We need a small AC servo motor of our own for the pick-and-place heads, feeders and little screw axes we build. They're crowded, so size matters most, then position feedback. We'd build about 20,000 a year at a middle price: not throwaway, not laboratory grade. It should give 10 W, with 0.0318 N m continuous, 0.0955 N m in short peaks and a top speed of 5,000 rpm. Feedback is built in, at 8,192 counts a turn. No brake and no gearing.

The mounting face is fixed by machines already in the field: 28 mm square, with a 20 mm h7 pilot 2 mm high, and two M2.5 screws on a 33 mm circle at opposite corners. The shaft is 6 mm h6 and stands out 16 mm, with a flat 0.5 mm deep and 11.5 mm long. Pulleys load its tip with up to 34 N sideways and 14 N along the axis. Motors stand side by side at 32 mm pitch. Behind the mounting face we have 60 mm, and 40 mm of height, not counting the loose leads. Keep it under 220 g with leads, because some of these ride on moving heads.

The amplifier runs from 24 V DC and gives three phases, 2.4 A continuous and 7.2 A peak. It supplies 5 V to the feedback and reads it over one RS-485 pair. Leads are 200 mm long and end together in a twelve-way plug of 4.2 mm pitch. The air is up to 40 °C, with dust and some splashing, so the housing has to reach IP55. The shaft opening and the plug are exempt, since the machine shields those.

**Design reasoning**

**What the numbers ask for**

10 W at 0.0318 N m means 314 rad/s, or 3,000 rpm. The amplifier's limits then set the winding: I need at least 0.0318 / 2.4 = 0.0133 N m per ampere, hot. The worst mechanical load is 34 N at the shaft tip. With bearing centres 18.5 and 45.5 mm behind the tip, the front one carries 34 × 45.5 / 27 = 57 N and the rear one 23 N.

**Where the length goes**

From front to back I stack flange, stator, rear bracket and feedback, 54 mm in all. The leads could leave through the back, but a cap there, about 6.2 mm high, would bring 54 mm to 60.2 mm and break the limit. The phases would also have to pass the encoder. So two caps sit on top, one over the winding's terminals and one over the encoder. The power cap is 2.5 mm off centre. Centred, its gasket would reach 8.25 mm sideways, and the flat top ends at 7.7 mm, where the corner relief for the mounting screw begins.

For feedback I weigh a magnet and chip on the shaft's end against a glass disc. One count is 0.77 mrad, so a stray cross field of only 0.08 % of the sensor magnet's own would shift the reading by a count, with a motor next door. The disc takes more length and needs careful centring, but ignores magnetic fields. I choose the disc.

**Getting copper into a 26 mm core**

Nine teeth and six poles suit this diameter. For little cogging I want narrow slot openings, about 0.56 mm at the bore, and skew the magnet's poles by 20 degrees, one cogging period. A winding needle can't work through that opening in a one-piece core. So the core is nine separate teeth, each a bonded stack of 34 sheets of 0.35 mm, wound from outside and then closed into a ring. It costs 306 stampings a motor, which at this volume suits a progressive die.

Each tooth takes 48 turns of 0.25 mm wire between two moulded nylon bobbins, with polyester film in the slots. Three coils lie in parallel per phase. I estimate 0.0135 N m per ampere hot, so rated torque takes 2.36 A and peak 7.07 A. That is a thin margin, still to be tested. At 5,000 rpm the voltage between lines peaks near 0.0135 × 524 × 1.155 = 8 V if the amperes are peak values, and lower if they're rms: well inside 24 V.

Heat is the harder question. Each coil carries 0.8 A in 0.049 mm², or 16 A/mm². A coil holds about 1.8 m of wire, 0.63 ohm cold, so if the 2.4 A is rms the loss is 3 × 2.4² × 0.63 / 3 = 3.6 W, and more once the copper is hot. Heat-conducting epoxy fills the room round the coils, and wire, film and resin are ordered as class F. Plain polyester film is usually only class B, and the nylon bobbins have no class yet: both grades must be settled.

A four-layer circuit board, its copper not yet drawn, joins the eighteen coil ends. Its tongue rises into the power cap, where the phase wires are soldered.

**A frame that keeps its grip hot**

The frame must hold nine loose teeth as an arch. It goes on hot with 0.03 mm of grip. An aluminium frame would grow about 0.03 mm more than the core over 100 K and lose nearly all of that grip. Sintered steel grows with the core and shares its flux, at a cost in mass. The press forms the corner reliefs and screw holes, and both seats are bored in one chucking.

The rear bracket is sintered steel too, so it keeps its fit on the rear bearing and screens the encoder. The front flange is die-cast aluminium, turned on its round faces. Two M2.5 screws on the free diagonal clamp all three. The rear bearing's 23 N acts 24.5 mm behind the flange joint; against a 14 mm lever to the joint's edge, that takes 23 × 24.5 / 14 = 40 N of screw preload. Thrust and the bearings' own preload add 14 + 17 N, so the joint needs 71 N in all. At only 100 MPa the screws give 2 × 3.39 × 100 = 678 N.

**Rotor and the disc's gap**

The shaft is hardened 420 stainless steel, since its end is exposed. At the step down to 6 mm the tip load bends it by 34 × 13.5 = 459 N mm, or 22 MPa. The sharp corner may treble that to 66 MPa, against some 300 MPa that hardened 420 endures. A soft steel sleeve carries the neodymium ring on a 0.1 mm bed of elastic adhesive between two centring lands. The air gap is 0.25 mm. I expect the spigots to hold the rotor within about 0.02 mm of the core's axis, to be measured.

I could fix the shaft endways at the front bearing, as pulleys load that end. Then flange and frame lengths would enter the gap between disc and detector, which is 0.5 mm. So the 5 x 11 x 5 rear bearing is fixed, between a lip and a leaf-spring retainer. The 7 x 14 x 5 front one slides, and a wave washer pressed by 0.5 mm at 33 N/mm loads it with about 17 N.

**Reading 8,192 counts**

The disc has 512 lines at 8.3 mm radius, a pitch of 0.102 mm. The detector makes 16 counts of each. A disc centred by its bore would be too coarse, so it floats 0.2 mm round its hub on UV adhesive and is centred by its pattern to 0.005 mm: 0.005 / 8.3 = 0.60 mrad, under one count. A zinc base centres the detector board on the bracket's boss. A moulded holder aims the LED, shuts dust off the disc and spaces the main board.

**Leads and seals**

Four 0.5 mm² wires run in one 4 mm jacket and the encoder's five cores in another, each in a braid. A crimp ring behind each grommet takes a pull to the cap's wall. Inside, the encoder cores form a service loop, so their plug mates on the open board before the cover goes on. The cover and power cap squeeze 1 mm solid nitrile to 0.72 mm. The encoder cap reaches 14 mm ahead of its screws and would lift on solid rubber, so it gets closed-cell sponge, squeezed to 0.6 mm. Cover, caps and holder are moulded in glass-filled PBT.

Bearings, magnet, disc, LED, detector, connectors, cables and screws are bought.

**Assembly and service**

The wound ring goes into the hot frame from the front, the wiring board is soldered on, and the stator is potted. The rotor carries both bearings and the bracket, and enters from the rear between centres, which keep the magnet off the teeth. Then come washer, flange and long screws, followed by encoder base, detector board, hub, disc, holder and main board. Cover, leads and caps close the motor. The main board unplugs for service. A new disc needs centring and timing again, and the potted winding isn't repairable.

**Check against the brief**

- Width: 28.1 mm over the label at 32 mm pitch. Met.
- Length behind the face: 54.25 mm over the encoder cap's gasket, against 60 mm. Met.
- Height: 35.8 mm over the encoder cap's lug, against 40 mm. Met; the loose power lead arches to about 42 mm.
- Mass: 190 g against 220 g. Met.
- Mounting face (28 mm square, 20 h7 pilot, 33 mm circle), shaft end (6 h6, 16 mm out), 200 mm leads, twelve-way plug, no brake or gearing: met; draft narrows the flange to 27.7 mm at its front.
- Torque within the amplifier's current, and winding temperature at 40 °C: to be tested, once the temperature rise is calculated.
- 5,000 rpm: met on voltage; balance to be tested.
- 8,192 counts: met by disc and detector. 5 V supply and RS-485: to be tested; the main board's chips aren't drawn and must be chosen first.
- Shaft loads: met for shaft and joint; the retainer's force is to be tested, and bearing life to be confirmed with the supplier.
- IP55: to be tested. The frame's joints rely on sealant, which isn't in the model yet.
- Price: not costed; parts and assembly must be priced at 20,000 a year.

These weak spots stay open. The shaft passage is an open ring gap of 0.8 mm with no lip seal, so it needs the machine's shield. The coil ends are soldered close to nylon, so they need a fine iron and can't be dipped. The retainer's force falls from an estimated 55 N to 22 N on the narrowest bearing; if it tests below the 14 N thrust, the spring must be stiffer. The mounting screws sit in 19.5 mm between flange and bracket lugs, so they need a short key; the buyer must say whether one reaches them beside a neighbour.

design.py (build123d, millimetres) builds the pieces and their assembly, and ends with product, the parts list, where each made piece names the folder of its shop programs. Its other words: bodies: what moves as one, the first standing still; joins: how the copies of a body hold; joints: a tree, each at 0 in the pose drawn; flexible: thin and springy; cables: drawn only; order: each copy with the way it comes from, and how far; show: about six seconds of the product at work; stands: false if it is held, hung or bolted down; mounted: what a wall, door or bench holds; in_place: wound, tied or threaded where it sits; yearly: how many are made in a year; spec: the ratings, loads, sizes and flows of such a product; drives: what moves each axis; tools: tool points with their payload; tolerances: datums, sizes and fits that matter, by piece. Part 1 of 2:

FILE: design.py
"""AC servo motor, 10 W, 24 V, with a 28 mm flange and a 13-bit optical encoder."""

import functools
import math

from build123d import *


# Pieces on the shaft's axis have z along it, rearwards from the mounting face, and y up.
# Sizes that end in _Z are such distances from the mounting face.

# Envelope
SIDE = 28
HALF = SIDE / 2
LENGTH = 54  # behind the mounting face
FLANGE_T = 5
FRAME_L = 19.5
BRACKET_T = 4.5
GASKET_T = 1  # 40 Shore A under the cover and the power cap
GASKET_GAP = 0.72  # feet and collars stop the squeeze here
SPONGE_GAP = 0.6  # likewise under the encoder cap, whose long nose would lift on solid rubber
FRAME_Z = FLANGE_T
BRACKET_Z = FRAME_Z + FRAME_L
GASKET_Z = BRACKET_Z + BRACKET_T
COVER_Z = GASKET_Z + GASKET_GAP
DIE_DRAFT = 1.5  # outside faces of the die castings
CORE_DRAFT = 3  # their pockets
MOULD_DRAFT = 1
PIN_DRAFT = 0.6
INSIDE_R = 0.3  # where a moulded wall meets its roof
LEAD_IN = 0.3
FIT = 0.02  # play of the encoder's spigots or a bonded seat
SLIDING_PLAY = 0.006  # G6 round the front bearing, which still slides in the cold
JOURNAL_GRIP = 0.004  # k5 under the bearings
CONTACT_GRIP = 0.04  # of a socket on its plug or pin

# Mounting face: pilot 20 h7, two holes for M2.5 on a 33 mm circle
PILOT_D = 20
PILOT_H = 2
MOUNT_PCD = 33
MOUNT_HOLE = 2.9
MOUNT = MOUNT_PCD / 2 * math.cos(math.radians(45))
MOUNT_AT = [(MOUNT, MOUNT), (-MOUNT, -MOUNT)]
TIE_PCD = 31  # the two long screws on the other diagonal
TIE = TIE_PCD / 2 * math.cos(math.radians(45))
TIE_AT = [(-TIE, TIE), (TIE, -TIE)]

# Screws, all with a captive spring washer: thread, pitch, head diameter, head height, washer diameter, washer thickness
M25_SEMS = (2.5, 0.45, 4.5, 1.7, 4.8, 0.6)  # JIS B1188
M2_SEMS = (2, 0.4, 3.5, 1.3, 3.8, 0.4)
M16_SEMS = (1.6, 0.35, 3.2, 1.3, 3.4, 0.3)  # ISO 7045 head
M25, M2, M16 = M25_SEMS[0], M2_SEMS[0], M16_SEMS[0]
M25_CLEAR, M2_CLEAR, M16_CLEAR = 2.8, 2.3, 1.8
FLANGE_SCREW_L = 26
COVER_SCREW_L = 24
CAP_SCREW_L = 8
HUB_SCREW_L = 5
BOARD_SCREW_L = 14
RETAINER_SCREW_L = 4
BASE_SCREW_L = 5
EARTH_SCREW_L = 3

# Bearings: bore, outside, width, outside of the inner ring, bore of the outer ring's face
FRONT_BEARING = (7, 14, 5, 8.9, 12)  # 687ZZ, slides
REAR_BEARING = (5, 11, 5, 6.9, 9.4)  # 685ZZ, located both ways
SHIELD_DEPTH = 0.3
SHIELD_GAP = 0.2
BALL_SINK = 0.3  # depth of the raceways
FRONT_BEARING_Z = 0
REAR_BEARING_Z = 27
WAVE_OD, WAVE_ID, WAVE_T = 13.6, 11.6, 0.2
WAVE_HIGH = 0.8

# Front flange
FLANGE_CLIP = 0.9
FLANGE_EDGE_R = 0.8
POCKET_R = 8  # about the corner
POCKET_DEPTH = 3
POCKET_ROOT_R = 0.8
SHAFT_OPENING = 8.6
HOLE_BREAK = 0.15
SPIGOT_WALL = 0.8
FRONT_SPIGOT_L = 1.5
INNER_FACE_Z = 4.6  # inside the spigot
FLANGE_GROOVE = (9, 11.2, 1.5)  # inner radius, outer radius and depth of the cored ring

# Stator frame: iron, so that it shares the yoke's flux and grows with the core
FRAME_CORNER_R = 1.2
RELIEF_R = 5.8  # about the corner, behind each mounting hole
RELIEF_EDGE_R = 0.5
SHRINK_GRIP = 0.03  # the frame goes on at 200 C, and closes the core's nine joints as it cools
REAR_SEAT_D = 25.5  # behind the core's shoulder
NOTCH_W, NOTCH_L, NOTCH_R = 7, 3.6, 1  # way out for the wiring ring's tongue
EARTH_X, EARTH_Z = -6.9, 18.6  # over the core, which keeps the resin out of the thread

# Stator: 9 teeth; each lies along x in its own piece
TEETH = 9
SHEETS = 34
SHEET_T = 0.35
STACK = SHEETS * SHEET_T
CORE_END_Z = 19.4  # the shoulder is at this end, so the stack's tolerance doesn't move the wiring ring
CORE_Z = CORE_END_Z - STACK
CORE_D = 26
FRAME_BORE = CORE_D - SHRINK_GRIP
CORE_BORE = 15
TOOTH_W = 2.4
SHOE_X = 8.2  # back of the tooth's shoe
SHOE_W = 4.6  # leaves slot openings of 0.6, for little cogging
YOKE_X = 11  # inner face of the yoke
ROOT_R = 0.25  # in the slot's corners
TONGUE_AT, TONGUE_W, TONGUE_H = 12.35, 0.6, 0.2  # radius, width and height of tongue and groove
PEG_X, PEG_L, PEG_W, PEG_H, PEG_PLAY = 12.2, 1.4, 0.7, 0.8, 0.06  # seats and clocks a bobbin; its hole lies behind the tooth's flux
TOOTH_ANGLES = [90 + k * 360 / TEETH for k in range(TEETH)]

# Winding: 48 turns of 0.25 wire, 0.28 over the enamel, lie in six layers of nine and eight, 2.55 wide and 1.5 high
LINER_T = 0.125  # film on shoe, tooth and yoke
LINER_LAP = 0.3  # into a rebate of each bobbin
LINER_GAP = 0.2  # between the flaps of two teeth
SADDLE_H, SADDLE_R = 0.6, 0.3  # of a bobbin, under the end turns
CHEEK_H = 2.3
CHEEK_W = 6.8  # of the outer cheek, wider than the coil
BOBBIN_BORE_R, BOBBIN_FOOT_R = 7.7, 12.55
FRONT_CHEEK_R = 11.85  # inside the flange's spigot
COIL_X = (SHOE_X + LINER_T, YOKE_X - LINER_T)
COIL_GAP = 0.3  # between two coils
COIL_SIDE, COIL_END = 2, 1.6  # greatest build in the slot, and height of the end turns
COIL_BANDS = 5  # the turns are drawn as bands, with room for their crossings
COIL_WIRE = 0.28
PIN_D, PIN_POINT = 0.5, 0.15  # terminal pins
PIN_AT = [(11.6, -1.1), (11.6, 1.1)]
PIN_FLOOR, PIN_SEAT = 0.4, 1.35  # above the core: a pin's foot, and the floor of its wire slot
WRAP_TURNS, WRAP_SLOT = 3, 1.4  # of a coil's end round its pin
WRAP_D = PIN_D + 2 * COIL_WIRE
RING_Z = CORE_END_Z + CHEEK_H
RING_T = 0.8
RING_OD, RING_ID = 25.2, 16
RING_HOLE = 0.75
SOLDER_H = 0.2  # of pins and joints behind the ring
TAB_W, TAB_TOP, TAB_R = 5.8, 18.15, 0.8
TAB_PAD_Y, TAB_PITCH, TAB_HOLE = 16.9, 1.7, 1.15  # takes the tinned strands of 0.5 mm2
RESIN_SKIN = 0.4  # over bobbins and solder joints
RESIN_CLEAR = 0.15  # from the flange's spigot
RESIN_END_Z = RING_Z + RING_T + SOLDER_H + RESIN_SKIN

# Shaft: 6 h6 with a flat
SHAFT_D = 6
SHAFT_OUT = 16
TIP_CHAMFER = 0.5
FLAT_DEPTH, FLAT_L, FLAT_CHAMFER = 0.5, 11.5, 0.3
FLAT_ANGLE = 135
CENTRE_D, CENTRE_DEPTH, CENTRE_MOUTH = 1, 2, 2
SHOULDER_Z = -2.5
COLLAR_D = 8.6
SLEEVE_SEAT_D = 7
NECK_D = 6.4
RELIEF_W, RELIEF_DEPTH = 0.8, 0.15  # grinding reliefs
TAIL_D = 4.5  # the hub's seat, over which the rear bearing passes freely
SHAFT_END_Z = 36.4
TAIL_THREAD = 4.5

# Rotor: 6 poles, skewed by one period of the cogging
POLES = 6
SKEW = 360 / math.lcm(TEETH, POLES)
MAGNET_OD, MAGNET_ID, MAGNET_L = 14.5, 11.5, 12
BOND = 0.05  # on the diameter
MAGNET_BED, MAGNET_LAND, MAGNET_RAMP = 0.1, 1.2, 0.3  # thickness of the elastic adhesive between two centring lands
SLEEVE_LIP_D, SLEEVE_LIP_T = 13, 0.8
SLEEVE_Z = CORE_Z - SLEEVE_LIP_T

# Rear bracket: iron, so that it screens the encoder and keeps its grip on the bearing when hot
BRACKET_SIDE = 27.7
BRACKET_CORNER_R = 1.6
LUG_SINK = 3  # countersink of the lugs' holes
PAD_W = 17
REAR_SPIGOT_L = 1.2
RECESS_CLEAR = 0.2  # round the retainer, which its pocket centres and clocks
BEARING_PROUD = 0.2  # bends the retainer's arms: 55 N at about 730 MPa, and 22 N on the narrowest bearing
RECESS_DEPTH = REAR_BEARING_Z + BEARING_PROUD - BRACKET_Z
BOSS_D = 18.4  # centres the encoder base
BOSS_END_Z = 32.8
BASE_THREAD = 2.7
CAP_THREAD = 3
RETAINER_T = 0.5
RETAINER_OD, RETAINER_ID, RETAINER_EAR_D, RETAINER_PITCH = 15, 11.6, 4.2, 15
RETAINER_R, RETAINER_TAB_W, RETAINER_TAB_R = 0.8, 3, 0.35
RETAINER_Z = BRACKET_Z + RECESS_DEPTH - RETAINER_T
RETAINER_AT = [(RETAINER_PITCH / 2, 0), (-RETAINER_PITCH / 2, 0)]
RETAINER_THREAD = 3.8

# Encoder
BASE_SIDE, BASE_FOOT_T = 25, 2.7  # its square foot centres and clocks the cover
BASE_D, BASE_TOP_Z, BASE_ROOF = 24.4, 34.1, 1.1
BASE_BORE = 8
BASE_SCREW_R, BASE_POCKET_R = 12.2, 2
BASE_SCREW_ANGLES = (135, 325)  # not opposite, so the base goes on one way only
KEY_X, KEY_L, KEY_W, KEY_H, KEY_PLAY = 11.15, 1.3, 2, 1, 0.1  # a lug of the base, through the detector board and into the holder
POST_AT = [(10, 6.7), (-10, -6.7)]
POST_D = 4.2
BOARD_PILOT_D, BOARD_SHOULDER_D, BOARD_PILOT_H = 11, 12, 0.8  # centres the detector board
BOARD_T = 1
BOARD_SIDE, BOARD_CORNER_R = 24.2, 1.5
BOARD_NOTCH_CLEAR = 0.5  # round the cover's screw columns
BOARD_NOTCH_R = 0.8
DETECTOR_BOARD_Z = 34.5
MAIN_BOARD_Z = 44
HOLDER_Z = DETECTOR_BOARD_Z + BOARD_T
TRACK_R = 8.3  # of the disc's tracks, detector and LED
# The lines have a pitch of 0.102, which a parallel beam casts sharply across the gap; the detector splits each into four cycles of A and B: 8192 counts
DISC_LINES = 512
DETECTOR = (3, 3, 0.9)
DISC_OD, DISC_ID, DISC_T = 19.5, 7, 1
DISC_Z = 36.9  # 0.5 behind the detector's window
HUB_Z = REAR_BEARING_Z + REAR_BEARING[2]
HUB_NOSE_D, HUB_FLANGE_D, HUB_FLANGE_T = 6.8, 10, 1
DISC_PLAY = 0.2  # round the hub, so that the disc is centred by its pattern and not by its bore
HUB_END_Z = 38.1
HUB_DRAW = 0.3  # the shaft ends this far short of the hub's floor, so the screw clamps the bearing
HOLDER_ID, HOLDER_WALL, HOLDER_H = 20.6, 1, 6
HOLDER_POST_D = 4
LED_D, LED_FLANGE_D, LED_FLANGE_T, LED_L = 4.7, 5.4, 0.3, 4.5  # TO-46 can
LED_LENS_D, LED_LENS_H = 3.9, 0.8
LED_PITCH, LED_LEAD, LED_LEAD_L, LED_HOLE = 2.54, 0.45, 2.4, 0.8
LED_TIP_Z = 39.1
LED_Z = LED_TIP_Z + LED_L
LED_TUBE_D, LED_BORE, LED_TUBE_Z = 6.8, 4.75, 38.5
LED_STOP_D, LED_STOP_T = 3.6, 0.8  # the opening that passes the beam
STRIP_PINS, STRIP_PITCH, STRIP_PIN, STRIP_HOLE = 4, 1.27, 0.4, 0.65
STRIP_BAR, STRIP_TAIL = (2.1, 1), 0.8
STRIP_SOCKET_H, STRIP_SOCKET_END, STRIP_ENGAGED = 4.3, 0.2, 3
STRIP_R, STRIP_ANGLES = 13.2, (135, 315)
SOCKET = (7, 4.25, 2.9)  # JST SH, 5 ways: width, depth, height
SOCKET_X, SOCKET_MOUTH_Y = -3, 8.8  # the cover slides over the mated plug
BOARD_PLUG = (6, 5, 2)  # width, length, height of its nose
BOARD_PLUG_OUT, BOARD_PLUG_GRIP_H = 2, 2.8  # what stays outside the socket
CORES, CORE_PITCH = 5, 1

# Encoder cover
COVER_L = LENGTH - COVER_Z
COVER_WALL = 1.4
COVER_DRAFT = 0.5
COVER_CORNER_R = 1.2
COVER_EDGE_R = 0.6
COVER_SEAT_Z = 49  # floor of the screw notches
COVER_NOTCH_R = 2.6  # about the screw
COLUMN_R = 2.6
FOOT_R = 1.7
WINDOW_W, WINDOW_L, WINDOW_Z = 9.5, 4.8, 45.9  # the encoder lead's plug passes it
INSERT_D, INSERT_L = 3, 4
INSERT_HOLE_L, INSERT_BOSS_W, INSERT_BOSS_H = 4.5, 5, 5.5
COVER_PAD_W = 18

# Caps: x across, y rearwards from the line of their screws, z up from the motor's top
POWER_OFFSET = 2.5  # to the right, clear of the frame's relief
ENCODER_OFFSET = 3.5
CAP_WALL = 1.2
CAP_TAIL = 2.75  # from the screws to the rear face
CAP_PITCH = 11
CAP_CORNER_R = 1.5
CAP_NOTCH_R = 2.1
CAP_COLLAR_D = 3.7
CAP_BOSS_L = 2.9  # in front of the screws
CAP_AT = [(CAP_PITCH / 2, 0), (-CAP_PITCH / 2, 0)]
POWER_CAP = dict(width=15.5, length=14, height=6.7, seat=5.3, edge=1, gap=GASKET_GAP, hollowed=False)
POWER_CAP_Z = BRACKET_Z + BRACKET_T / 2
ENCODER_CAP = dict(width=17, length=17, height=6.2, seat=4.7, edge=0.4, gap=SPONGE_GAP, hollowed=True)
ENCODER_CAP_Z = 51
LEAD_H = 3.5  # both leads leave at this height
HOOD_R, HOOD_L, HOOD_NOSE_L, HOOD_NOSE_R = 3.8, 2.3, 4.5, 2
OUTLET_W = 4.6  # passes a cable in its sleeve, and stops its crimp ring
GROMMET_W, GROMMET_L, GROMMET_Y = 5.6, 2, -1.95
CRIMP_D, CRIMP_L, CRIMP_Y = 5.5, 1.5, 0.25  # as crimped; it lies behind the grommet, in the same pocket
CRIMP_BITE = 0.2  # into the cable's jacket
GROMMET_GRIP = 0.15  # oversize on each side
RAMP_R, RAMP_H, RAMP_ANGLE, RAMP_TURN = 4.2, 6.4, 25, 17  # the sleeve lies in this hollow of the encoder cap
GUIDE_L, GUIDE_H = 2.5, 7.8  # lug on the encoder cap, beside the sleeve
GASKET_LIP = 0.5  # beyond the cap
GASKET_PLAY = 0.1
TAG_T, TAG_D, TAG_L, TAG_W = 0.5, 3.6, 3.6, 2.4

# Label, left blank
LABEL_Z, LABEL_L, LABEL_H, LABEL_Y, LABEL_T = 6, 39.5, 13.4, 2.4, 0.1

# Leads: their ways are given in the product's frame
SLEEVE_D, ENCODER_SLEEVE_D = 7, 5  # as the braids lie; pulled, they close on their cables
SLEEVE_WALL = 0.25
LEAD_D, LEAD_BORE = 4, 3  # jacket of both cables
LEAD_END_Y = -2.1  # where the jacket ends inside its cap
SHEATH_STEP = 3  # between a sheath's sections
SLEEVE_FLARE = 0.4  # of the squeeze is left one step behind the outlet
WIRE_D, CORE_WIRE_D = 1.2, 0.7
WIRE_STEP = 6  # between the points of a wire's way
WIRE_SPREAD, CORE_SPREAD = 0.85, 0.8  # from the middle of their lead
WIRE_ANGLES = {"U": 180, "V": 90, "W": 0, "earth": 270}
CORE_ANGLES = (162, 234, 90, 306, 18)
# The encoder's cores lie in a service loop under their cap, so that they reach the socket while the cover is off
CORE_LOOP = [(1.8, 46.8, 31.1), (-1.5, 45.9, 31.8), (-2.6, 43.4, 31), (-0.7, 40.8, 29.9), (2.7, 41.3, 29.3), (5.1, 43.4, 30.3), (4.6, 47.1, 31.7)]
CORE_FAN, CORE_STEP, CORE_TWIST = 3.6, 2, 100  # from the plug to the bundle, between the loop's points, and the bundle's twist along it
SLEEVE_WAY = [(2.8, 33, 32.1), (3.9, 37, 34.2), (5.6, 42, 36.8), (6.8, 49, 38.6), (6.5, 56.5, 38.8), (3, 66.5, 36)]
SLEEVE_LOOP = [(-3.5, 78, 33), (-11.5, 97, 31.2), (-22, 114.7, 27.5), (-34, 117.5, 17.3), (-40.4, 110, 9.3)]  # bends of radius 15 at least
CABLE_WAY = [(3.8, 60.6, 30.4), (1.3, 71.7, 26)]
CABLE_LOOP = [(-3.2, 85.2, 26.4), (-8.8, 99.2, 23.9), (-17.1, 104.5, 16.9), (-26.7, 99.9, 8.3)]  # bends of radius 15 at least
SLEEVE_COLUMN, CABLE_COLUMN = -2, 0.5  # where they meet the plug
PLUG_AT = (-32.5, 78.7)  # middle of its rear face; the 200 mm leads are drawn shorter
PLUG_PITCH, PLUG_COLUMNS = 4.2, 6  # Mini-Fit, 2 x 6 ways
PLUG_BODY = (26.4, 10.6, 9.6)
PLUG_TOWER, PLUG_TOWER_L, PLUG_CAVITY, PLUG_CONTACT = 3.6, 9, 3.2, 1.8
PLUG_CAVITY_L = 2  # down to the crimps
PLUG_LATCH = (3.4, 13, 1, 1.4)  # width, length, thickness, lift
PLUG_FAN = 9  # bare length of the wires

LOW = (Align.CENTER, Align.CENTER, Align.MIN)
HIGH = (Align.CENTER, Align.CENTER, Align.MAX)


def lean(depth, draft):
    return depth * math.tan(math.radians(draft))


def polar(radius, angle):
    return radius * math.cos(math.radians(angle)), radius * math.sin(math.radians(angle))


BASE_SCREW_AT = [polar(BASE_SCREW_R, angle) for angle in BASE_SCREW_ANGLES]


def section(points):
    """Half section of a round piece, from (radius, z) corners."""
    with BuildSketch(Plane.XZ) as half:
        Polygon(*points, align=None)
    return half.sketch


def corner_fields(radius):
    """The two mounting corners: all that lies outboard of a radius about their screws."""
    with BuildSketch() as fields:
        with PolarLocations((MOUNT - radius + HALF) * math.sqrt(2), 2, start_angle=45):
            RectangleRounded(SIDE, SIDE, radius, rotation=-45)
    return fields.sketch


def tapped(d, pitch, depth):
    """A blind tapped hole down from z = 0: thread, two pitches of core hole, and the drill's point."""
    core, floor = (d - pitch) / 2, -depth - 2 * pitch
    with BuildPart() as hole:
        revolve(section([(0, 0), (d / 2, 0), (d / 2, -depth), (core, -depth), (core, floor), (0, floor - lean(core, 20))]), Axis.Z)
    return hole.part


def cored(d, low, high):
    """A long moulded hole from two tapered pins that meet at its waist."""
    waist, mouth = d / 2, d / 2 + lean((high - low) / 2, PIN_DRAFT)
    with BuildPart() as hole:
        revolve(section([(0, low), (mouth, low), (waist, (low + high) / 2), (mouth, high), (0, high)]), Axis.Z)
    return hole.part


# ---------------------------------------------------------------- housing


def flange_plate(stock=0.0):
    """The square plate as the die forms it, with stock on both faces for the lathe."""
    back, side = FLANGE_T + stock, SIDE + 2 * lean(stock, DIE_DRAFT)
    inner, outer, depth = FLANGE_GROOVE
    with BuildPart() as plate:
        with BuildSketch(Plane.XY.offset(back)) as outline:
            Rectangle(side, side)
            chamfer(outline.vertices(), FLANGE_CLIP)
            fillet(outline.vertices(), FLANGE_EDGE_R)
        extrude(amount=-back - stock, taper=DIE_DRAFT)
        # Screw pockets, open to the corner
        with BuildPart(mode=Mode.PRIVATE) as pocket:
            with Locations((0, 0, POCKET_DEPTH)):
                Cone(POCKET_R + lean(1, CORE_DRAFT), POCKET_R - lean(POCKET_DEPTH, CORE_DRAFT), POCKET_DEPTH + 1, align=HIGH)
            fillet(pocket.edges().filter_by(GeomType.CIRCLE).sort_by(Axis.Z)[-1], POCKET_ROOT_R)
        with Locations((-HALF, HALF), (HALF, -HALF)):
            add(pocket.part, mode=Mode.SUBTRACT)
        # Cored ring round the bearing seat
        spread = lean(depth + 1, 2 * CORE_DRAFT)
        with BuildSketch(Plane.XZ) as groove:
            Polygon((inner, FLANGE_T + 1), (inner + spread, FLANGE_T - depth), (outer - spread, FLANGE_T - depth), (outer, FLANGE_T + 1), align=None)
            fillet(groove.vertices().group_by(Axis.Y)[0], POCKET_ROOT_R)
        revolve(axis=Axis.Z, mode=Mode.SUBTRACT)
    return plate.part


def make_front_flange():
    pilot, spigot, seat = PILOT_D / 2, FRAME_BORE / 2, (FRONT_BEARING[1] + SLIDING_PLAY) / 2
    end, lip = FLANGE_T + FRONT_SPIGOT_L, FRONT_BEARING_Z - WAVE_HIGH
    with BuildPart() as flange:
        add(flange_plate())
        revolve(section([(0, -PILOT_H), (pilot - LEAD_IN, -PILOT_H), (pilot, LEAD_IN - PILOT_H), (pilot, 0), (0, 0)]), Axis.Z)
        # Spigot for the frame, and bearing seat
        revolve(section([(spigot - SPIGOT_WALL, FLANGE_T), (spigot, FLANGE_T), (spigot, end - LEAD_IN), (spigot - LEAD_IN, end), (spigot - SPIGOT_WALL, end)]), Axis.Z)
        revolve(section([(0, -PILOT_H), (SHAFT_OPENING / 2, -PILOT_H), (SHAFT_OPENING / 2, lip), (seat, lip), (seat, INNER_FACE_Z - LEAD_IN), (seat + LEAD_IN, INNER_FACE_Z), (0, INNER_FACE_Z)]), Axis.Z, mode=Mode.SUBTRACT)
        with Locations((0, 0, INNER_FACE_Z)):
            Cylinder(spigot - SPIGOT_WALL, end - INNER_FACE_Z, align=LOW, mode=Mode.SUBTRACT)
        with Locations(Plane.XY.reverse()):
            with Locations(*[(x, -y) for x, y in MOUNT_AT]):
                CounterSinkHole(MOUNT_HOLE / 2, MOUNT_HOLE / 2 + HOLE_BREAK, FLANGE_T, 90)
        with Locations(*TIE_AT):
            Hole(M25_CLEAR / 2)
    return flange.part


def frame_outline():
    """The pressed section, without its bore."""
    with BuildSketch() as outline:
        RectangleRounded(SIDE, SIDE, FRAME_CORNER_R)
        with Locations((HALF, HALF), (-HALF, -HALF)):
            Circle(RELIEF_R, mode=Mode.SUBTRACT)
        fillet(outline.vertices().filter_by(lambda v: v.X * v.Y > 0), RELIEF_EDGE_R)
        with Locations(*TIE_AT):
            Circle(M25_CLEAR / 2, mode=Mode.SUBTRACT)
    return outline.sketch


def make_stator_frame():
    front, rear, shoulder = FRAME_BORE / 2, REAR_SEAT_D / 2, CORE_END_Z - FRAME_Z
    with BuildPart() as frame:
        extrude(frame_outline(), amount=FRAME_L)
        # Seat for the flange's spigot and the core, and seat for the bracket's spigot
        revolve(section([(0, 0), (front + LEAD_IN, 0), (front, LEAD_IN), (front, shoulder), (rear, shoulder), (rear, FRAME_L - LEAD_IN), (rear + LEAD_IN, FRAME_L), (0, FRAME_L)]), Axis.Z, mode=Mode.SUBTRACT)
        # Under the power cap: notch for the tongue, and earth thread
        with BuildSketch(Plane.XZ.offset(-HALF)):
            with Locations((-POWER_OFFSET, FRAME_L)):
                RectangleRounded(NOTCH_W, 2 * NOTCH_L, NOTCH_R)
            with Locations((EARTH_X, EARTH_Z - FRAME_Z)):
                Circle(M16 / 2)
        extrude(amount=HALF / 2, mode=Mode.SUBTRACT)
    return frame.part


def bracket_outline():
    """A square, with a pad on top that is level with the frame for the power cap."""
    with BuildSketch() as outline:
        RectangleRounded(BRACKET_SIDE, BRACKET_SIDE, BRACKET_CORNER_R)
        with Locations((-POWER_OFFSET, HALF)):
            Trapezoid(PAD_W + 2, 1, 45, align=(Align.CENTER, Align.MAX))
    return outline.sketch


def retainer_outline(grow=0.0):
    with BuildSketch() as outline:
        Circle(RETAINER_OD / 2 + grow)
        with Locations(*RETAINER_AT):
            Circle(RETAINER_EAR_D / 2 + grow)
        fillet(outline.vertices().filter_by(lambda v: abs(v.Y) > 1), RETAINER_R)
    return outline.sketch


def make_rear_bracket():
    spigot, seat, lip, boss = REAR_SEAT_D / 2, REAR_BEARING[1] / 2, REAR_BEARING[4] / 2, BOSS_D / 2
    floor, end = HUB_Z - BRACKET_Z, BOSS_END_Z - BRACKET_Z
    with BuildPart() as bracket:
        extrude(bracket_outline(), amount=BRACKET_T)
        # Spigot for the frame, boss for the encoder base, recess and bearing seat
        revolve(section([(spigot - SPIGOT_WALL, 0), (spigot - SPIGOT_WALL, -REAR_SPIGOT_L), (spigot - LEAD_IN, -REAR_SPIGOT_L), (spigot, LEAD_IN - REAR_SPIGOT_L), (spigot, 0)]), Axis.Z)
        revolve(section([(0, BRACKET_T), (boss, BRACKET_T), (boss, end - LEAD_IN), (boss - LEAD_IN, end), (0, end)]), Axis.Z)
        extrude(retainer_outline(RECESS_CLEAR), amount=RECESS_DEPTH, mode=Mode.SUBTRACT)
        revolve(section([(0, RECESS_DEPTH), (seat + LEAD_IN, RECESS_DEPTH), (seat, RECESS_DEPTH + LEAD_IN), (seat, floor), (lip, floor), (lip, end), (0, end)]), Axis.Z, mode=Mode.SUBTRACT)
        # Threads for the cover's screws, in the lugs, and for the flange's screws
        with Locations(Plane.XY.reverse()):
            with Locations(*[(x, -y) for x, y in MOUNT_AT]):
                CounterSinkHole(M2 / 2, LUG_SINK / 2, BRACKET_T, 90)
            with Locations(*[(x, -y) for x, y in TIE_AT]):
                CounterSinkHole(M25 / 2, M25 / 2 + HOLE_BREAK, BRACKET_T, 90)
            # Threads for the retainer, the encoder base and the power cap
            with Locations(*[(x, -y, -RECESS_DEPTH) for x, y in RETAINER_AT]):
                add(tapped(*M16_SEMS[:2], RETAINER_THREAD), mode=Mode.SUBTRACT)
        with Locations(*[(x, y, BRACKET_T) for x, y in BASE_SCREW_AT]):
            add(tapped(*M16_SEMS[:2], BASE_THREAD), mode=Mode.SUBTRACT)
        with Locations(*[Location((x - POWER_OFFSET, HALF, POWER_CAP_Z - BRACKET_Z), (-90, 0, 0)) for x, _ in CAP_AT]):
            add(tapped(*M2_SEMS[:2], CAP_THREAD), mode=Mode.SUBTRACT)
    return bracket.part


def retainer_opening():
    """Clears the bearing but for two tabs, midway between the screws."""
    with BuildSketch() as opening:
        Circle(RETAINER_ID / 2)
        with GridLocations(1, REAR_BEARING[4] + RETAINER_TAB_W, 1, 2):
            RectangleRounded(RETAINER_TAB_W, RETAINER_TAB_W, RETAINER_TAB_R, mode=Mode.SUBTRACT)
        fillet(opening.vertices().filter_by(lambda v: abs(v.Y) > RETAINER_ID / 2 - 0.5), RETAINER_TAB_R)
    return opening.sketch


def make_bearing_retainer():
    """A leaf spring, drawn unbent: its ears are screwed flat on the pocket's floor, and its tabs press the outer ring onto its shoulder"""
    with BuildPart() as retainer:
        with BuildSketch():
            add(retainer_outline())
            add(retainer_opening(), mode=Mode.SUBTRACT)
            with Locations(*RETAINER_AT):
                Circle(M16_CLEAR / 2, mode=Mode.SUBTRACT)
        extrude(amount=RETAINER_T)
    return retainer.part


@functools.cache
def cover_room():
    """The room inside the cover, which the mould's core forms"""
    inside, seat = SIDE - 2 * COVER_WALL, COVER_SEAT_Z - COVER_Z
    with BuildPart() as room:
        with BuildSketch() as outline:
            Rectangle(inside, inside)
            add(corner_fields(COLUMN_R), mode=Mode.SUBTRACT)
            fillet(outline.vertices().filter_by(lambda v: max(abs(v.X), abs(v.Y)) > inside / 2 - 0.01), 0.5)
        extrude(amount=COVER_L - COVER_WALL, taper=COVER_DRAFT)
        # Walls round the screw notches, and bosses for the inserts
        with BuildSketch(Plane.XY.offset(seat - COVER_WALL)):
            add(corner_fields(COVER_NOTCH_R + COVER_WALL))
        extrude(amount=COVER_L - seat, taper=-COVER_DRAFT, mode=Mode.SUBTRACT)
        front = ENCODER_CAP_Z - COVER_Z - INSERT_BOSS_W / 2
        with BuildSketch(Plane.XY.offset(front)):
            with Locations(*[(x - ENCODER_OFFSET, HALF) for x, _ in CAP_AT]):
                RectangleRounded(INSERT_BOSS_W, 2 * INSERT_BOSS_H, 0.8)
        extrude(amount=COVER_L - front, taper=-COVER_DRAFT, mode=Mode.SUBTRACT)
        fillet(room.edges().group_by(Axis.Z)[-1], INSIDE_R)
    return room.part


@functools.cache
def cover_top_holes():
    """Window and insert holes, which a slide forms"""
    top = Plane.XZ.offset(-HALF)
    with BuildPart() as holes:
        with BuildSketch(top):
            with Locations((SOCKET_X, WINDOW_Z - COVER_Z)):
                RectangleRounded(WINDOW_W, WINDOW_L, 0.5)
        extrude(amount=COVER_WALL + 0.4, taper=CORE_DRAFT)
        with BuildSketch(top):
            with Locations(*[(x - ENCODER_OFFSET, ENCODER_CAP_Z - COVER_Z) for x, _ in CAP_AT]):
                Circle(INSERT_D / 2)
        extrude(amount=INSERT_HOLE_L)
    return holes.part


def make_encoder_cover():
    seat = COVER_SEAT_Z - COVER_Z
    with BuildPart() as cover:
        with BuildSketch():
            RectangleRounded(SIDE, SIDE, COVER_CORNER_R)
        extrude(amount=COVER_L, taper=COVER_DRAFT)
        fillet(cover.edges().group_by(Axis.Z)[-1], COVER_EDGE_R)
        # Level seat of the encoder cap
        with BuildSketch(Plane.XZ.offset(-HALF)):
            with Locations((-ENCODER_OFFSET, COVER_L / 2)):
                Trapezoid(COVER_PAD_W + 2 * lean(COVER_L, COVER_DRAFT), COVER_L, 90 - COVER_DRAFT)
        extrude(amount=1)
        # Feet that stand on the bracket beside the gasket
        with BuildSketch():
            RectangleRounded(SIDE, SIDE, COVER_CORNER_R)
            add(corner_fields(FOOT_R), mode=Mode.INTERSECT)
        extrude(amount=-GASKET_GAP)
        # Notches for the screws' heads
        with BuildSketch(Plane.XY.offset(seat)):
            add(corner_fields(COVER_NOTCH_R))
        extrude(amount=COVER_L - seat, taper=-COVER_DRAFT, mode=Mode.SUBTRACT)
        add(cover_room(), mode=Mode.SUBTRACT)
        add(cover_top_holes(), mode=Mode.SUBTRACT)
        with Locations(*MOUNT_AT):
            add(cored(M2_CLEAR, -GASKET_GAP, seat), mode=Mode.SUBTRACT)
    return cover.part


def make_cover_gasket():
    inside = SIDE - 2 * COVER_WALL
    with BuildPart() as gasket:
        with BuildSketch():
            RectangleRounded(SIDE, SIDE, BRACKET_CORNER_R)
            add(corner_fields(FOOT_R + GASKET_PLAY), mode=Mode.SUBTRACT)
            with BuildSketch(mode=Mode.SUBTRACT):
                RectangleRounded(inside, inside, 0.5)
                add(corner_fields(COLUMN_R + GASKET_PLAY), mode=Mode.SUBTRACT)
        extrude(amount=GASKET_T)
    return gasket.part


def make_label():
    kink, end = COVER_Z - LABEL_Z, lean(LABEL_Z + LABEL_L - COVER_Z, COVER_DRAFT)
    with BuildPart() as label:
        with BuildSketch(Plane.XZ):
            Polygon((0, 0), (0, kink), (end, LABEL_L), (end - LABEL_T, LABEL_L), (-LABEL_T, kink), (-LABEL_T, 0), align=None)
        extrude(amount=LABEL_H / 2, both=True)
    return label.part


# ---------------------------------------------------------------- stator


def slots(lining=0.0, radius=0.0):
    """The room for the winding on both sides of a tooth, inside a lining."""
    with BuildSketch() as room:
        with GridLocations(1, TOOTH_W + 2 * lining + HALF, 1, 2):
            with Locations(((SHOE_X + YOKE_X) / 2, 0)):
                Rectangle(YOKE_X - SHOE_X - 2 * lining, HALF)
        if radius:
            fillet(room.vertices(), radius)
    return room.sketch


def sector(inner, outer):
    """A tooth's share of a ring, a little clear of its neighbours."""
    joint = 180 / TEETH
    with BuildSketch() as share:
        with Locations((LINER_GAP / 2 / math.sin(math.radians(joint)), 0)):
            Polygon((0, 0), polar(SIDE, -joint), polar(SIDE, joint), align=None)
        Circle(outer, mode=Mode.INTERSECT)
        Circle(inner, mode=Mode.SUBTRACT)
    return share.sketch


def segment_outline():
    """One tooth with its shoe and its ninth of the yoke."""
    joint, outer, bore = 180 / TEETH, CORE_D / 2, CORE_BORE / 2
    yoke, shoe_tip = lean(YOKE_X, joint), math.sqrt(bore**2 - (SHOE_W / 2) ** 2)
    with BuildSketch() as outline:
        with BuildLine():
            Polyline(polar(TONGUE_AT - TONGUE_W / 2, joint), (YOKE_X, yoke), (YOKE_X, TOOTH_W / 2), (SHOE_X, TOOTH_W / 2), (SHOE_X, SHOE_W / 2), (shoe_tip, SHOE_W / 2))
            Line(polar(TONGUE_AT + TONGUE_W / 2, joint), polar(outer, joint))
            mirror(about=Plane.XZ)
            ThreePointArc((shoe_tip, SHOE_W / 2), (bore, 0), (shoe_tip, -SHOE_W / 2))
            ThreePointArc(polar(outer, joint), (outer, 0), polar(outer, -joint))
            for side in (joint, -joint):  # the tongue, and the groove that takes the neighbour's
                SagittaArc(polar(TONGUE_AT - TONGUE_W / 2, side), polar(TONGUE_AT + TONGUE_W / 2, side), TONGUE_H)
        make_face()
        fillet(outline.vertices().filter_by(lambda v: abs(v.Y) < TOOTH_W / 2 + 0.01), ROOT_R)
    return outline.sketch


def make_lamination():
    """The strip's self-bonding coat joins the sheets of a stack."""
    with BuildPart() as sheet:
        with BuildSketch():
            add(segment_outline())
            with Locations((PEG_X, 0)):
                SlotOverall(PEG_L, PEG_W, rotation=90, mode=Mode.SUBTRACT)
        extrude(amount=SHEET_T)
    return sheet.part


LINER_FLAPS = [lean(x, 180 / TEETH) - LINER_GAP / 2 for x in (SHOE_X, COIL_X[1])]  # how far from the tooth's middle they end


@functools.cache
def make_slot_liner():
    """A channel of film that parts one side of a coil from shoe, tooth and yoke."""
    with BuildPart() as liner:
        with BuildSketch():
            add(slots(0, ROOT_R))
            add(slots(LINER_T, ROOT_R - LINER_T), mode=Mode.SUBTRACT)
            middle = (SHOE_X + YOKE_X) / 2
            Polygon((0, 0), (HALF, 0), (HALF, LINER_FLAPS[1]), (middle, LINER_FLAPS[1]), (middle, LINER_FLAPS[0]), (0, LINER_FLAPS[0]), align=None, mode=Mode.INTERSECT)
        extrude(amount=STACK / 2 + LINER_LAP, both=True)
    return liner.part


def bobbin(cheek_r):
    """Stands on one end of a stack: a foot, a saddle for the end turns, a cheek on each side of them, and a rebate for the liners."""
    with BuildPart() as part:
        with BuildSketch():
            add(sector(BOBBIN_BORE_R, cheek_r))
            Rectangle(SIDE, CHEEK_W, mode=Mode.INTERSECT)
        extrude(amount=CHEEK_H)
        extrude(sector(BOBBIN_BORE_R, BOBBIN_FOOT_R), amount=SADDLE_H)
        with BuildSketch(Plane.YZ.offset(COIL_X[0])):
            Rectangle(SIDE, SIDE)
            RectangleRounded(TOOTH_W + 2 * LINER_T, 2 * SADDLE_H, SADDLE_R, mode=Mode.SUBTRACT)
        extrude(amount=COIL_X[1] - COIL_X[0], mode=Mode.SUBTRACT)
        extrude(slots(), amount=LINER_LAP, mode=Mode.SUBTRACT)
        with BuildSketch():
            with Locations((PEG_X, 0)):
                SlotOverall(PEG_L - PEG_PLAY, PEG_W - PEG_PLAY, rotation=90)
        extrude(amount=-PEG_H)
        chamfer(part.edges().group_by(Axis.Z)[0], HOLE_BREAK)
    return part.part


@functools.cache
def make_front_bobbin():
    return bobbin(FRONT_CHEEK_R)


@functools.cache
def make_rear_bobbin():
    """Also holds the coil's two terminal pins, each in a wire slot, and carries the wiring ring."""
    with BuildPart() as part:
        add(bobbin(BOBBIN_FOOT_R))
        with Locations(*[(x, y, PIN_SEAT) for x, y in PIN_AT]):
            Box(2 * WRAP_SLOT, WRAP_SLOT, CHEEK_H, align=LOW, mode=Mode.SUBTRACT)
            Hole(PIN_D / 2, PIN_SEAT - PIN_FLOOR)
    return part.part


@functools.cache
def make_terminal_pin():
    with BuildPart() as pin:
        Cylinder(PIN_D / 2, CHEEK_H + RING_T + SOLDER_H - PIN_FLOOR, align=LOW)
        chamfer(pin.edges().filter_by(GeomType.CIRCLE), PIN_POINT)
    return pin.part


def coil_body():
    """The outside of a coil, with its two ends led to the pins and wrapped round them."""
    band, rise = (COIL_X[1] - COIL_X[0]) / COIL_BANDS, WRAP_TURNS * COIL_WIRE
    middle = Plane.YZ.offset(COIL_X[0]).shift_origin((COIL_X[0], 0, STACK / 2))
    with BuildPart() as body:
        for k in range(COIL_BANDS):
            half = min(lean(COIL_X[0] + k * band, 180 / TEETH) - COIL_GAP / 2, TOOTH_W / 2 + LINER_T + COIL_SIDE)
            with BuildSketch(middle.offset(k * band)):
                RectangleRounded(2 * half, STACK + 2 * (SADDLE_H + COIL_END - 0.1 * (k % 2)), COIL_END + SADDLE_R)
            extrude(amount=band)
        with Locations(*[(x, y, STACK + PIN_SEAT) for x, y in PIN_AT]):
            Cylinder(WRAP_D / 2, rise, align=LOW)
            Box(WRAP_D, COIL_WIRE, COIL_WIRE, align=(Align.MAX, Align.CENTER, Align.MIN))
    return body.part


@functools.cache
def make_coil():
    with BuildPart() as coil:
        add(coil_body())
        with BuildSketch(Plane.YZ.offset(COIL_X[0]).shift_origin((COIL_X[0], 0, STACK / 2))):
            RectangleRounded(TOOTH_W + 2 * LINER_T, STACK + 2 * SADDLE_H, SADDLE_R)
        extrude(amount=COIL_X[1] - COIL_X[0], mode=Mode.SUBTRACT)
        chamfer(coil.edges().filter_by(Axis.Z).filter_by(lambda e: e.length > STACK and abs(e.center().Y) < TOOTH_W), LINER_T / 2)
        with Locations(*PIN_AT):
            Hole((PIN_D + 2 * FIT) / 2)
    return coil.part


COIL_PADS = [[tuple(Vector(pin).rotate(Axis.Z, angle))[:2] for pin in PIN_AT] for angle in TOOTH_ANGLES]
PHASE_PADS = {name: (-POWER_OFFSET + (1 - k) * TAB_PITCH, TAB_PAD_Y) for k, name in enumerate("UVW")}


def ring_outline():
    with BuildSketch() as outline:
        Circle(RING_OD / 2)
        with Locations((-POWER_OFFSET, TAB_TOP / 2)):
            RectangleRounded(TAB_W, TAB_TOP, TAB_R)
        fillet(outline.vertices().filter_by(lambda v: RING_ID / 2 < v.Y < HALF), 0.5)
        Circle(RING_ID / 2, mode=Mode.SUBTRACT)
    return outline.sketch


@functools.cache
def make_wiring_ring():
    """Joins the coils, three in parallel a phase, in a star; its tongue stands up into the power cap."""
    with BuildPart() as ring:
        extrude(ring_outline(), amount=RING_T)
        with Locations(*[pad for pair in COIL_PADS for pad in pair]):
            Hole(RING_HOLE / 2)
        with Locations(*PHASE_PADS.values()):
            Hole(TAB_HOLE / 2)
    return ring.part


def wound_tooth():
    """The outside of a wound tooth, as the resin meets it."""
    with BuildPart() as tooth:
        extrude(segment_outline(), amount=STACK)
        add(coil_body())
        with Locations((0, 0, STACK)):
            add(make_rear_bobbin())
        with Locations(Rot(180, 0, 0)):
            add(make_front_bobbin())
        with Locations(*[Location((0, 0, STACK / 2), (turn, 0, 0)) for turn in (0, 180)]):
            add(make_slot_liner())
        with Locations(*[(x, y, STACK + PIN_SEAT) for x, y in PIN_AT]):
            Cylinder(RING_HOLE / 2, CHEEK_H + RING_T + SOLDER_H - PIN_SEAT, align=LOW)
    return Solid(tooth.part.shells().sort_by(SortBy.AREA)[-1])


def resin_room():
    """What the frame and the potting fixture's plug, mandrel, ring and pad leave open, up to the resin's level."""
    bore, wall, seat = CORE_BORE / 2, FRAME_BORE / 2, REAR_SEAT_D / 2
    front, step, rear = -CHEEK_H - RESIN_SKIN, FLANGE_T + FRONT_SPIGOT_L + RESIN_CLEAR - CORE_Z, RESIN_END_Z - CORE_Z
    nose = wall - SPIGOT_WALL - RESIN_CLEAR
    with BuildPart() as room:
        # The notch is filled flush round the tongue
        with BuildSketch(Plane.XZ.offset(-HALF)):
            with Locations((-POWER_OFFSET, BRACKET_Z - CORE_Z)):
                RectangleRounded(NOTCH_W, 2 * NOTCH_L, NOTCH_R)
            Rectangle(SIDE, 2 * rear, mode=Mode.INTERSECT)
        extrude(amount=HALF / 4)
        revolve(section([(bore, front), (nose, front), (nose, step), (wall, step), (wall, STACK), (seat, STACK), (seat, rear), (bore + LEAD_IN, rear), (bore, rear - LEAD_IN)]), Axis.Z)
    return room.part


def make_encapsulation():
    """Resin that is poured into the frame, round the coils and over the wiring ring; its level is under the bracket's spigot."""
    with BuildPart() as resin:
        add(resin_room())
        with PolarLocations(0, TEETH, start_angle=TOOTH_ANGLES[0]):
            add(wound_tooth(), mode=Mode.SUBTRACT)
        with Locations((0, 0, RING_Z - CORE_Z)):
            add(extrude(ring_outline(), amount=RING_T, mode=Mode.PRIVATE), mode=Mode.SUBTRACT)
    return resin.part


def make_earth_tag():
    with BuildPart() as tag:
        with BuildSketch() as outline:
            Circle(TAG_D / 2)
            SlotCenterPoint((-TAG_L / 2, 0), (-TAG_L, 0), TAG_W)
            fillet(outline.vertices().filter_by(lambda v: -TAG_D / 2 < v.X < -1 and abs(v.Y) > 0.5), 1)
            Circle(M16_CLEAR / 2, mode=Mode.SUBTRACT)
            with Locations((-TAG_L, 0)):
                Circle(TAB_HOLE / 2, mode=Mode.SUBTRACT)
        extrude(amount=TAG_T)
    return tag.part


# ---------------------------------------------------------------- rotor


def shaft_profile():
    """(radius, z) corners from the tip to the tail."""
    end, front, collar = SHAFT_D / 2, (FRONT_BEARING[0] + JOURNAL_GRIP) / 2, COLLAR_D / 2
    seat, neck, rear = (SLEEVE_SEAT_D - FIT) / 2, NECK_D / 2, (REAR_BEARING[0] + JOURNAL_GRIP) / 2
    collar_z, seat_end = FRONT_BEARING_Z + FRONT_BEARING[2], CORE_Z + MAGNET_L
    return [
        (end - TIP_CHAMFER, -SHAFT_OUT), (end, TIP_CHAMFER - SHAFT_OUT), (end, SHOULDER_Z),
        (front - LEAD_IN, SHOULDER_Z), (front, SHOULDER_Z + LEAD_IN), (front, collar_z - RELIEF_W),
        (front - RELIEF_DEPTH, collar_z - RELIEF_W), (front - RELIEF_DEPTH, collar_z), (collar, collar_z), (collar, SLEEVE_Z),
        (seat - RELIEF_DEPTH, SLEEVE_Z), (seat - RELIEF_DEPTH, SLEEVE_Z + RELIEF_W), (seat, SLEEVE_Z + RELIEF_W),
        (seat, seat_end), (neck, seat_end + 2 * LEAD_IN), (neck, REAR_BEARING_Z),
        (rear - RELIEF_DEPTH, REAR_BEARING_Z), (rear - RELIEF_DEPTH, REAR_BEARING_Z + RELIEF_W), (rear, REAR_BEARING_Z + RELIEF_W),
        (rear, HUB_Z - 2 * LEAD_IN), (TAIL_D / 2, HUB_Z), (TAIL_D / 2, SHAFT_END_Z - LEAD_IN), (TAIL_D / 2 - LEAD_IN, SHAFT_END_Z),
    ]


def make_shaft():
    with BuildPart() as shaft:
        revolve(section([(0, -SHAFT_OUT), *shaft_profile(), (0, SHAFT_END_Z)]), Axis.Z)
        with BuildSketch(Plane.XZ):
            with Locations((SHAFT_D - FLAT_DEPTH, -SHAFT_OUT)):
                RectangleRounded(SHAFT_D, 2 * FLAT_L, FLAT_DEPTH)
            with Locations((SHAFT_D / 2 - FLAT_DEPTH, -SHAFT_OUT)):
                RegularPolygon(FLAT_CHAMFER, 4)
        extrude(amount=SHAFT_D, both=True, mode=Mode.SUBTRACT)
        with Locations(Plane.XY.offset(-SHAFT_OUT).reverse()):
            CounterSinkHole(CENTRE_D / 2, CENTRE_MOUTH / 2, CENTRE_DEPTH, 60)
        # Thread for the hub's screw, with a centre
        with Locations((0, 0, SHAFT_END_Z)):
            add(tapped(*M2_SEMS[:2], TAIL_THREAD), mode=Mode.SUBTRACT)
            CounterSinkHole(M2 / 2, M2 / 2 + HOLE_BREAK, 1, 60)
    return shaft.part


def magnet_seat():
    """(radius, z) corners of the sleeve under the magnet, from its lip: a land, the adhesive's bed, and a land"""
    land, bed, end = (MAGNET_ID - BOND) / 2, MAGNET_ID / 2 - MAGNET_BED, SLEEVE_LIP_T + MAGNET_L
    first, last = SLEEVE_LIP_T + MAGNET_LAND, end - MAGNET_LAND
    return [(land, SLEEVE_LIP_T), (land, first), (bed, first + MAGNET_RAMP), (bed, last - MAGNET_RAMP), (land, last), (land, end - LEAD_IN), (land - LEAD_IN, end)]

def make_rotor_sleeve():
    """Carries the magnet's flux"""
    bore, lip, end = SLEEVE_SEAT_D / 2, SLEEVE_LIP_D / 2, SLEEVE_LIP_T + MAGNET_L
    with BuildPart() as sleeve:
        revolve(section([(bore + LEAD_IN, 0), (lip, 0), (lip, SLEEVE_LIP_T), *magnet_seat(), (bore + LEAD_IN, end), (bore, end - LEAD_IN), (bore, LEAD_IN)]), Axis.Z)
    return sleeve.part


def make_magnet():
    """A ring of six poles"""
    with BuildPart() as magnet:
        Cylinder(MAGNET_OD / 2, MAGNET_L, align=LOW)
        Hole(MAGNET_ID / 2)
        chamfer(magnet.edges().filter_by(GeomType.CIRCLE), LEAD_IN)
    return magnet.part


def ball_track(land, face):
    """Radius of the balls' circle, and of a ball."""
    return (land + face) / 4, (face - land) / 4 + BALL_SINK


def inner_ring(bore, outside, width, land, face):
    circle, ball = ball_track(land, face)
    with BuildPart() as ring:
        Cylinder(land / 2, width, align=LOW)
        Hole(bore / 2)
        chamfer(ring.edges().filter_by(GeomType.CIRCLE).group_by(SortBy.RADIUS)[0], HOLE_BREAK)
        with Locations((0, 0, width / 2)):
            Torus(circle, ball + FIT, mode=Mode.SUBTRACT)
    return ring.part


def outer_ring(bore, outside, width, land, face):
    """With its shields, balls and cage as one"""
    with BuildPart() as ring:
        Cylinder(outside / 2, width, align=LOW)
        chamfer(ring.edges().filter_by(GeomType.CIRCLE), HOLE_BREAK)
        Hole(land / 2 + SHIELD_GAP)
        with Locations((0, 0, 0), (0, 0, width)):
            Cylinder(face / 2, 2 * SHIELD_DEPTH, mode=Mode.SUBTRACT)
        with Locations((0, 0, width / 2)):
            Torus(*ball_track(land, face))
    return ring.part


def make_front_bearing_inner():
    return inner_ring(*FRONT_BEARING)


def make_front_bearing_outer():
    return outer_ring(*FRONT_BEARING)


def make_rear_bearing_inner():
    return inner_ring(*REAR_BEARING)


def make_rear_bearing_outer():
    return outer_ring(*REAR_BEARING)


def make_wave_washer():
    """Preloads both bearings"""
    wave = (WAVE_HIGH - WAVE_T) / 2
    rims = [Edge.make_spline([(*polar(d / 2, a), wave + wave * math.cos(math.radians(3 * a))) for a in range(0, 360, 10)], periodic=True) for d in (WAVE_ID, WAVE_OD)]
    with BuildPart() as washer:
        extrude(Face.make_surface_from_curves(*rims), amount=WAVE_T, dir=(0, 0, 1))
    return washer.part


# ---------------------------------------------------------------- encoder


def base_body(stock=0.0):
    """Foot, drum, posts, key and pilot of the encoder base as the die forms them, with stock under the foot."""
    top, board, post = BASE_TOP_Z - GASKET_Z, DETECTOR_BOARD_Z - GASKET_Z, POST_D / 2
    pilot, shoulder, end = BOARD_PILOT_D / 2, BOARD_SHOULDER_D / 2, board + BOARD_PILOT_H
    with BuildPart() as body:
        with BuildSketch(Plane.XY.offset(-stock)) as foot:
            RectangleRounded(BASE_SIDE, BASE_SIDE, BOARD_CORNER_R)
            add(corner_fields(COLUMN_R + 2 * GASKET_PLAY), mode=Mode.SUBTRACT)
            fillet(foot.vertices().filter_by(lambda v: v.X * v.Y > 0 and max(abs(v.X), abs(v.Y)) > BASE_SIDE / 2 - 0.01), BOARD_NOTCH_R)
        extrude(amount=BASE_FOOT_T + stock, taper=DIE_DRAFT)
        with BuildSketch(Plane.XY.offset(BASE_FOOT_T)):
            Circle(BASE_D / 2)
            with Locations(*BASE_SCREW_AT):
                Circle(BASE_POCKET_R, mode=Mode.SUBTRACT)
        extrude(amount=top - BASE_FOOT_T, taper=DIE_DRAFT)
        with Locations(*[(x, y, BASE_FOOT_T) for x, y in POST_AT]):
            Cone(post, post - lean(board - BASE_FOOT_T, DIE_DRAFT), board - BASE_FOOT_T, align=LOW)
        with BuildSketch(Plane.XY.offset(top)):
            with Locations((KEY_X, 0)):
                Rectangle(KEY_L, KEY_W)
        extrude(amount=HOLDER_Z + KEY_H - BASE_TOP_Z, taper=DIE_DRAFT)
        chamfer(body.edges().group_by(Axis.Z)[-1], LEAD_IN)
        revolve(section([(0, top), (shoulder, top), (shoulder, board), (pilot, board), (pilot, end - LEAD_IN), (pilot - LEAD_IN, end), (0, end)]), Axis.Z)
    return body.part


def make_encoder_base():
    """Sits on the bracket's boss, carries the boards, and keeps the bearing's grease from the disc."""
    seat, roof = (BOSS_D + FIT) / 2, BASE_TOP_Z - BASE_ROOF - GASKET_Z
    with BuildPart() as base:
        add(base_body())
        revolve(section([(0, 0), (seat + LEAD_IN, 0), (seat, LEAD_IN), (seat, roof), (0, roof)]), Axis.Z, mode=Mode.SUBTRACT)
        Hole(BASE_BORE / 2)
        with Locations(*BASE_SCREW_AT):
            Hole(M16_CLEAR / 2)
        with Locations(*POST_AT):
            Hole(M16 / 2)
    return base.part


def make_disc_hub():
    bore, nose, flange, seat = (TAIL_D + FIT) / 2, HUB_NOSE_D / 2, HUB_FLANGE_D / 2, DISC_ID / 2 - DISC_PLAY
    disc, end, floor = DISC_Z - HUB_Z, HUB_END_Z - HUB_Z, SHAFT_END_Z + HUB_DRAW - HUB_Z
    with BuildPart() as hub:
        revolve(section([(bore + LEAD_IN, 0), (nose, 0), (nose, disc - HUB_FLANGE_T), (flange, disc - HUB_FLANGE_T), (flange, disc), (seat, disc), (seat, end - LEAD_IN), (seat - LEAD_IN, end), (M2_CLEAR / 2, end), (M2_CLEAR / 2, floor), (bore, floor), (bore, LEAD_IN)]), Axis.Z)
    return hub.part


def make_code_disc():
    with BuildPart() as disc:
        Cylinder(DISC_OD / 2, DISC_T, align=LOW)
        Hole(DISC_ID / 2)
    return disc.part


STRIP_PADS = [[tuple(Vector(STRIP_R, (k - (STRIP_PINS - 1) / 2) * STRIP_PITCH).rotate(Axis.Z, angle))[:2] for k in range(STRIP_PINS)] for angle in STRIP_ANGLES]
LED_PADS = [(-LED_PITCH / 2, -TRACK_R), (LED_PITCH / 2, -TRACK_R)]


def board_outline():
    with BuildSketch() as outline:
        RectangleRounded(BOARD_SIDE, BOARD_SIDE, BOARD_CORNER_R)
        add(corner_fields(COLUMN_R + BOARD_NOTCH_CLEAR), mode=Mode.SUBTRACT)
        fillet(outline.vertices().filter_by(lambda v: v.X * v.Y > 0 and max(abs(v.X), abs(v.Y)) > BOARD_SIDE / 2 - 0.01), BOARD_NOTCH_R / 2)
    return outline.sketch


def detector_outline():
    """With a notch for the base's key."""
    with BuildSketch() as outline:
        add(board_outline())
        with Locations((KEY_X - KEY_L / 2 - 2 * KEY_PLAY, 0)):
            RectangleRounded(HALF, KEY_W + 2 * KEY_PLAY, 0.5, align=(Align.MIN, Align.CENTER), mode=Mode.SUBTRACT)
    return outline.sketch


def encoder_board(outline, holes, d):
    with BuildPart() as board:
        extrude(outline, amount=BOARD_T)
        with Locations(*POST_AT):
            Hole(M16_CLEAR / 2)
        with Locations(*STRIP_PADS[0], *STRIP_PADS[1]):
            Hole(STRIP_HOLE / 2)
        with Locations(*holes):
            Hole(d / 2)
    return board.part


def make_detector_board():
    return encoder_board(detector_outline(), [(0, 0)], BOARD_PILOT_D + 2 * BOND)


def make_main_board():
    return encoder_board(board_outline(), LED_PADS, LED_HOLE)


def make_detector():
    with BuildPart() as chip:
        Box(*DETECTOR, align=LOW)
    return chip.part


def holder_room():
    """The room round the disc, and the notch for the base's key."""
    with BuildPart() as room:
        with BuildSketch():
            Circle(HOLDER_ID / 2)
        extrude(amount=HOLDER_H - HOLDER_WALL, taper=MOULD_DRAFT)
        fillet(room.edges().sort_by(Axis.Z)[-1], INSIDE_R)
        with BuildSketch():
            with Locations((HOLDER_ID / 2, 0)):
                Rectangle(3 * HOLDER_WALL, KEY_W + 2 * KEY_PLAY)
        extrude(amount=KEY_H + 2 * KEY_PLAY, taper=MOULD_DRAFT)
        # The LED's tube hangs into the room
        with BuildSketch(Plane.XY.offset(HOLDER_H)):
            with Locations((0, -TRACK_R)):
                Circle(LED_TUBE_D / 2)
        extrude(amount=LED_TUBE_Z - HOLDER_Z - HOLDER_H, taper=MOULD_DRAFT, mode=Mode.SUBTRACT)
    return room.part


def make_light_holder():
    """A dust cup over the disc, with a tube that aims the LED and two posts that space the boards."""
    post_h, flange = MAIN_BOARD_Z - HOLDER_Z, LED_Z - LED_FLANGE_T - HOLDER_Z
    tube, post, stop = LED_TUBE_D / 2, HOLDER_POST_D / 2, LED_TUBE_Z + LED_STOP_T - HOLDER_Z
    with BuildPart() as holder:
        with BuildSketch():
            Circle(HOLDER_ID / 2 + HOLDER_WALL)
        extrude(amount=HOLDER_H, taper=MOULD_DRAFT)
        fillet(holder.edges().group_by(Axis.Z)[-1], HOLDER_WALL / 2)
        with Locations(*POST_AT):
            Cone(post, post - lean(post_h, MOULD_DRAFT), post_h, align=LOW)
        with Locations((0, -TRACK_R)):
            Cone(tube, tube - lean(flange, MOULD_DRAFT), flange, align=LOW)
        add(holder_room(), mode=Mode.SUBTRACT)
        with Locations((0, -TRACK_R, flange)):
            CounterSinkHole(LED_BORE / 2, LED_BORE / 2 + HOLE_BREAK, flange - stop, 90)
            Hole(LED_STOP_D / 2, flange - stop + LED_STOP_T)
        with Locations(*POST_AT):
            add(cored(M16_CLEAR, 0, post_h), mode=Mode.SUBTRACT)
    return holder.part


def make_led():
    """A point source at the focus of the glass lens in its can."""
    can, dome = LED_L - LED_LENS_H, (LED_LENS_D**2 / 4 + LED_LENS_H**2) / (2 * LED_LENS_H)
    with BuildPart() as led:
        with Locations((0, 0, LED_L - dome)):
            Sphere(dome)
        split(bisect_by=Plane.XY.offset(can))
        Cylinder(LED_D / 2, can, align=LOW)
        Cylinder(LED_FLANGE_D / 2, LED_FLANGE_T, align=LOW)
        with GridLocations(LED_PITCH, 1, 2, 1):
            Cylinder(LED_LEAD / 2, LED_LEAD_L, align=HIGH)
    return led.part


def make_pin_strip():
    """Stands on the detector board."""
    (bar_w, bar_t), root = STRIP_BAR, BOARD_T + STRIP_TAIL
    with BuildPart() as strip:
        Box(bar_w, STRIP_PINS * STRIP_PITCH, bar_t, align=LOW)
        with Locations((0, 0, -root)):
            with GridLocations(1, STRIP_PITCH, 1, STRIP_PINS):
                Box(STRIP_PIN, STRIP_PIN, root + MAIN_BOARD_Z - HOLDER_Z - STRIP_SOCKET_H + STRIP_ENGAGED, align=LOW)
    return strip.part


def make_strip_socket():
    """Hangs under the main board, which so pulls off without a soldering iron."""
    pins = GridLocations(1, STRIP_PITCH, 1, STRIP_PINS)
    with BuildPart() as socket:
        Box(STRIP_BAR[0], STRIP_PINS * STRIP_PITCH + 2 * STRIP_SOCKET_END, STRIP_SOCKET_H, align=HIGH)
        with pins:
            Box(STRIP_PIN, STRIP_PIN, BOARD_T + STRIP_TAIL, align=LOW)
        with BuildSketch(Plane.XY.offset(-STRIP_SOCKET_H)):
            with pins:
                Rectangle(STRIP_PIN - CONTACT_GRIP, STRIP_PIN - CONTACT_GRIP)
        extrude(amount=STRIP_SOCKET_H - BOARD_T / 2, mode=Mode.SUBTRACT)
    return socket.part


def make_board_socket():
    """Its mouth is at y = 0 and faces +y."""
    with BuildPart() as socket:
        Box(*SOCKET, align=(Align.CENTER, Align.MAX, Align.MIN))
        with Locations((0, 0, SOCKET[2] / 2)):
            Box(BOARD_PLUG[0] - CONTACT_GRIP, BOARD_PLUG[1] - BOARD_PLUG_OUT, BOARD_PLUG[2], align=(Align.CENTER, Align.MAX, Align.CENTER), mode=Mode.SUBTRACT)
    return socket.part


def make_board_plug():
    with BuildPart() as plug:
        Box(*BOARD_PLUG, align=(Align.CENTER, Align.MAX, Align.CENTER))
        chamfer(plug.edges().group_by(Axis.Y)[0], LEAD_IN)
        Box(BOARD_PLUG[0], BOARD_PLUG_OUT, BOARD_PLUG_GRIP_H, align=(Align.CENTER, Align.MAX, Align.CENTER))
    return plug.part
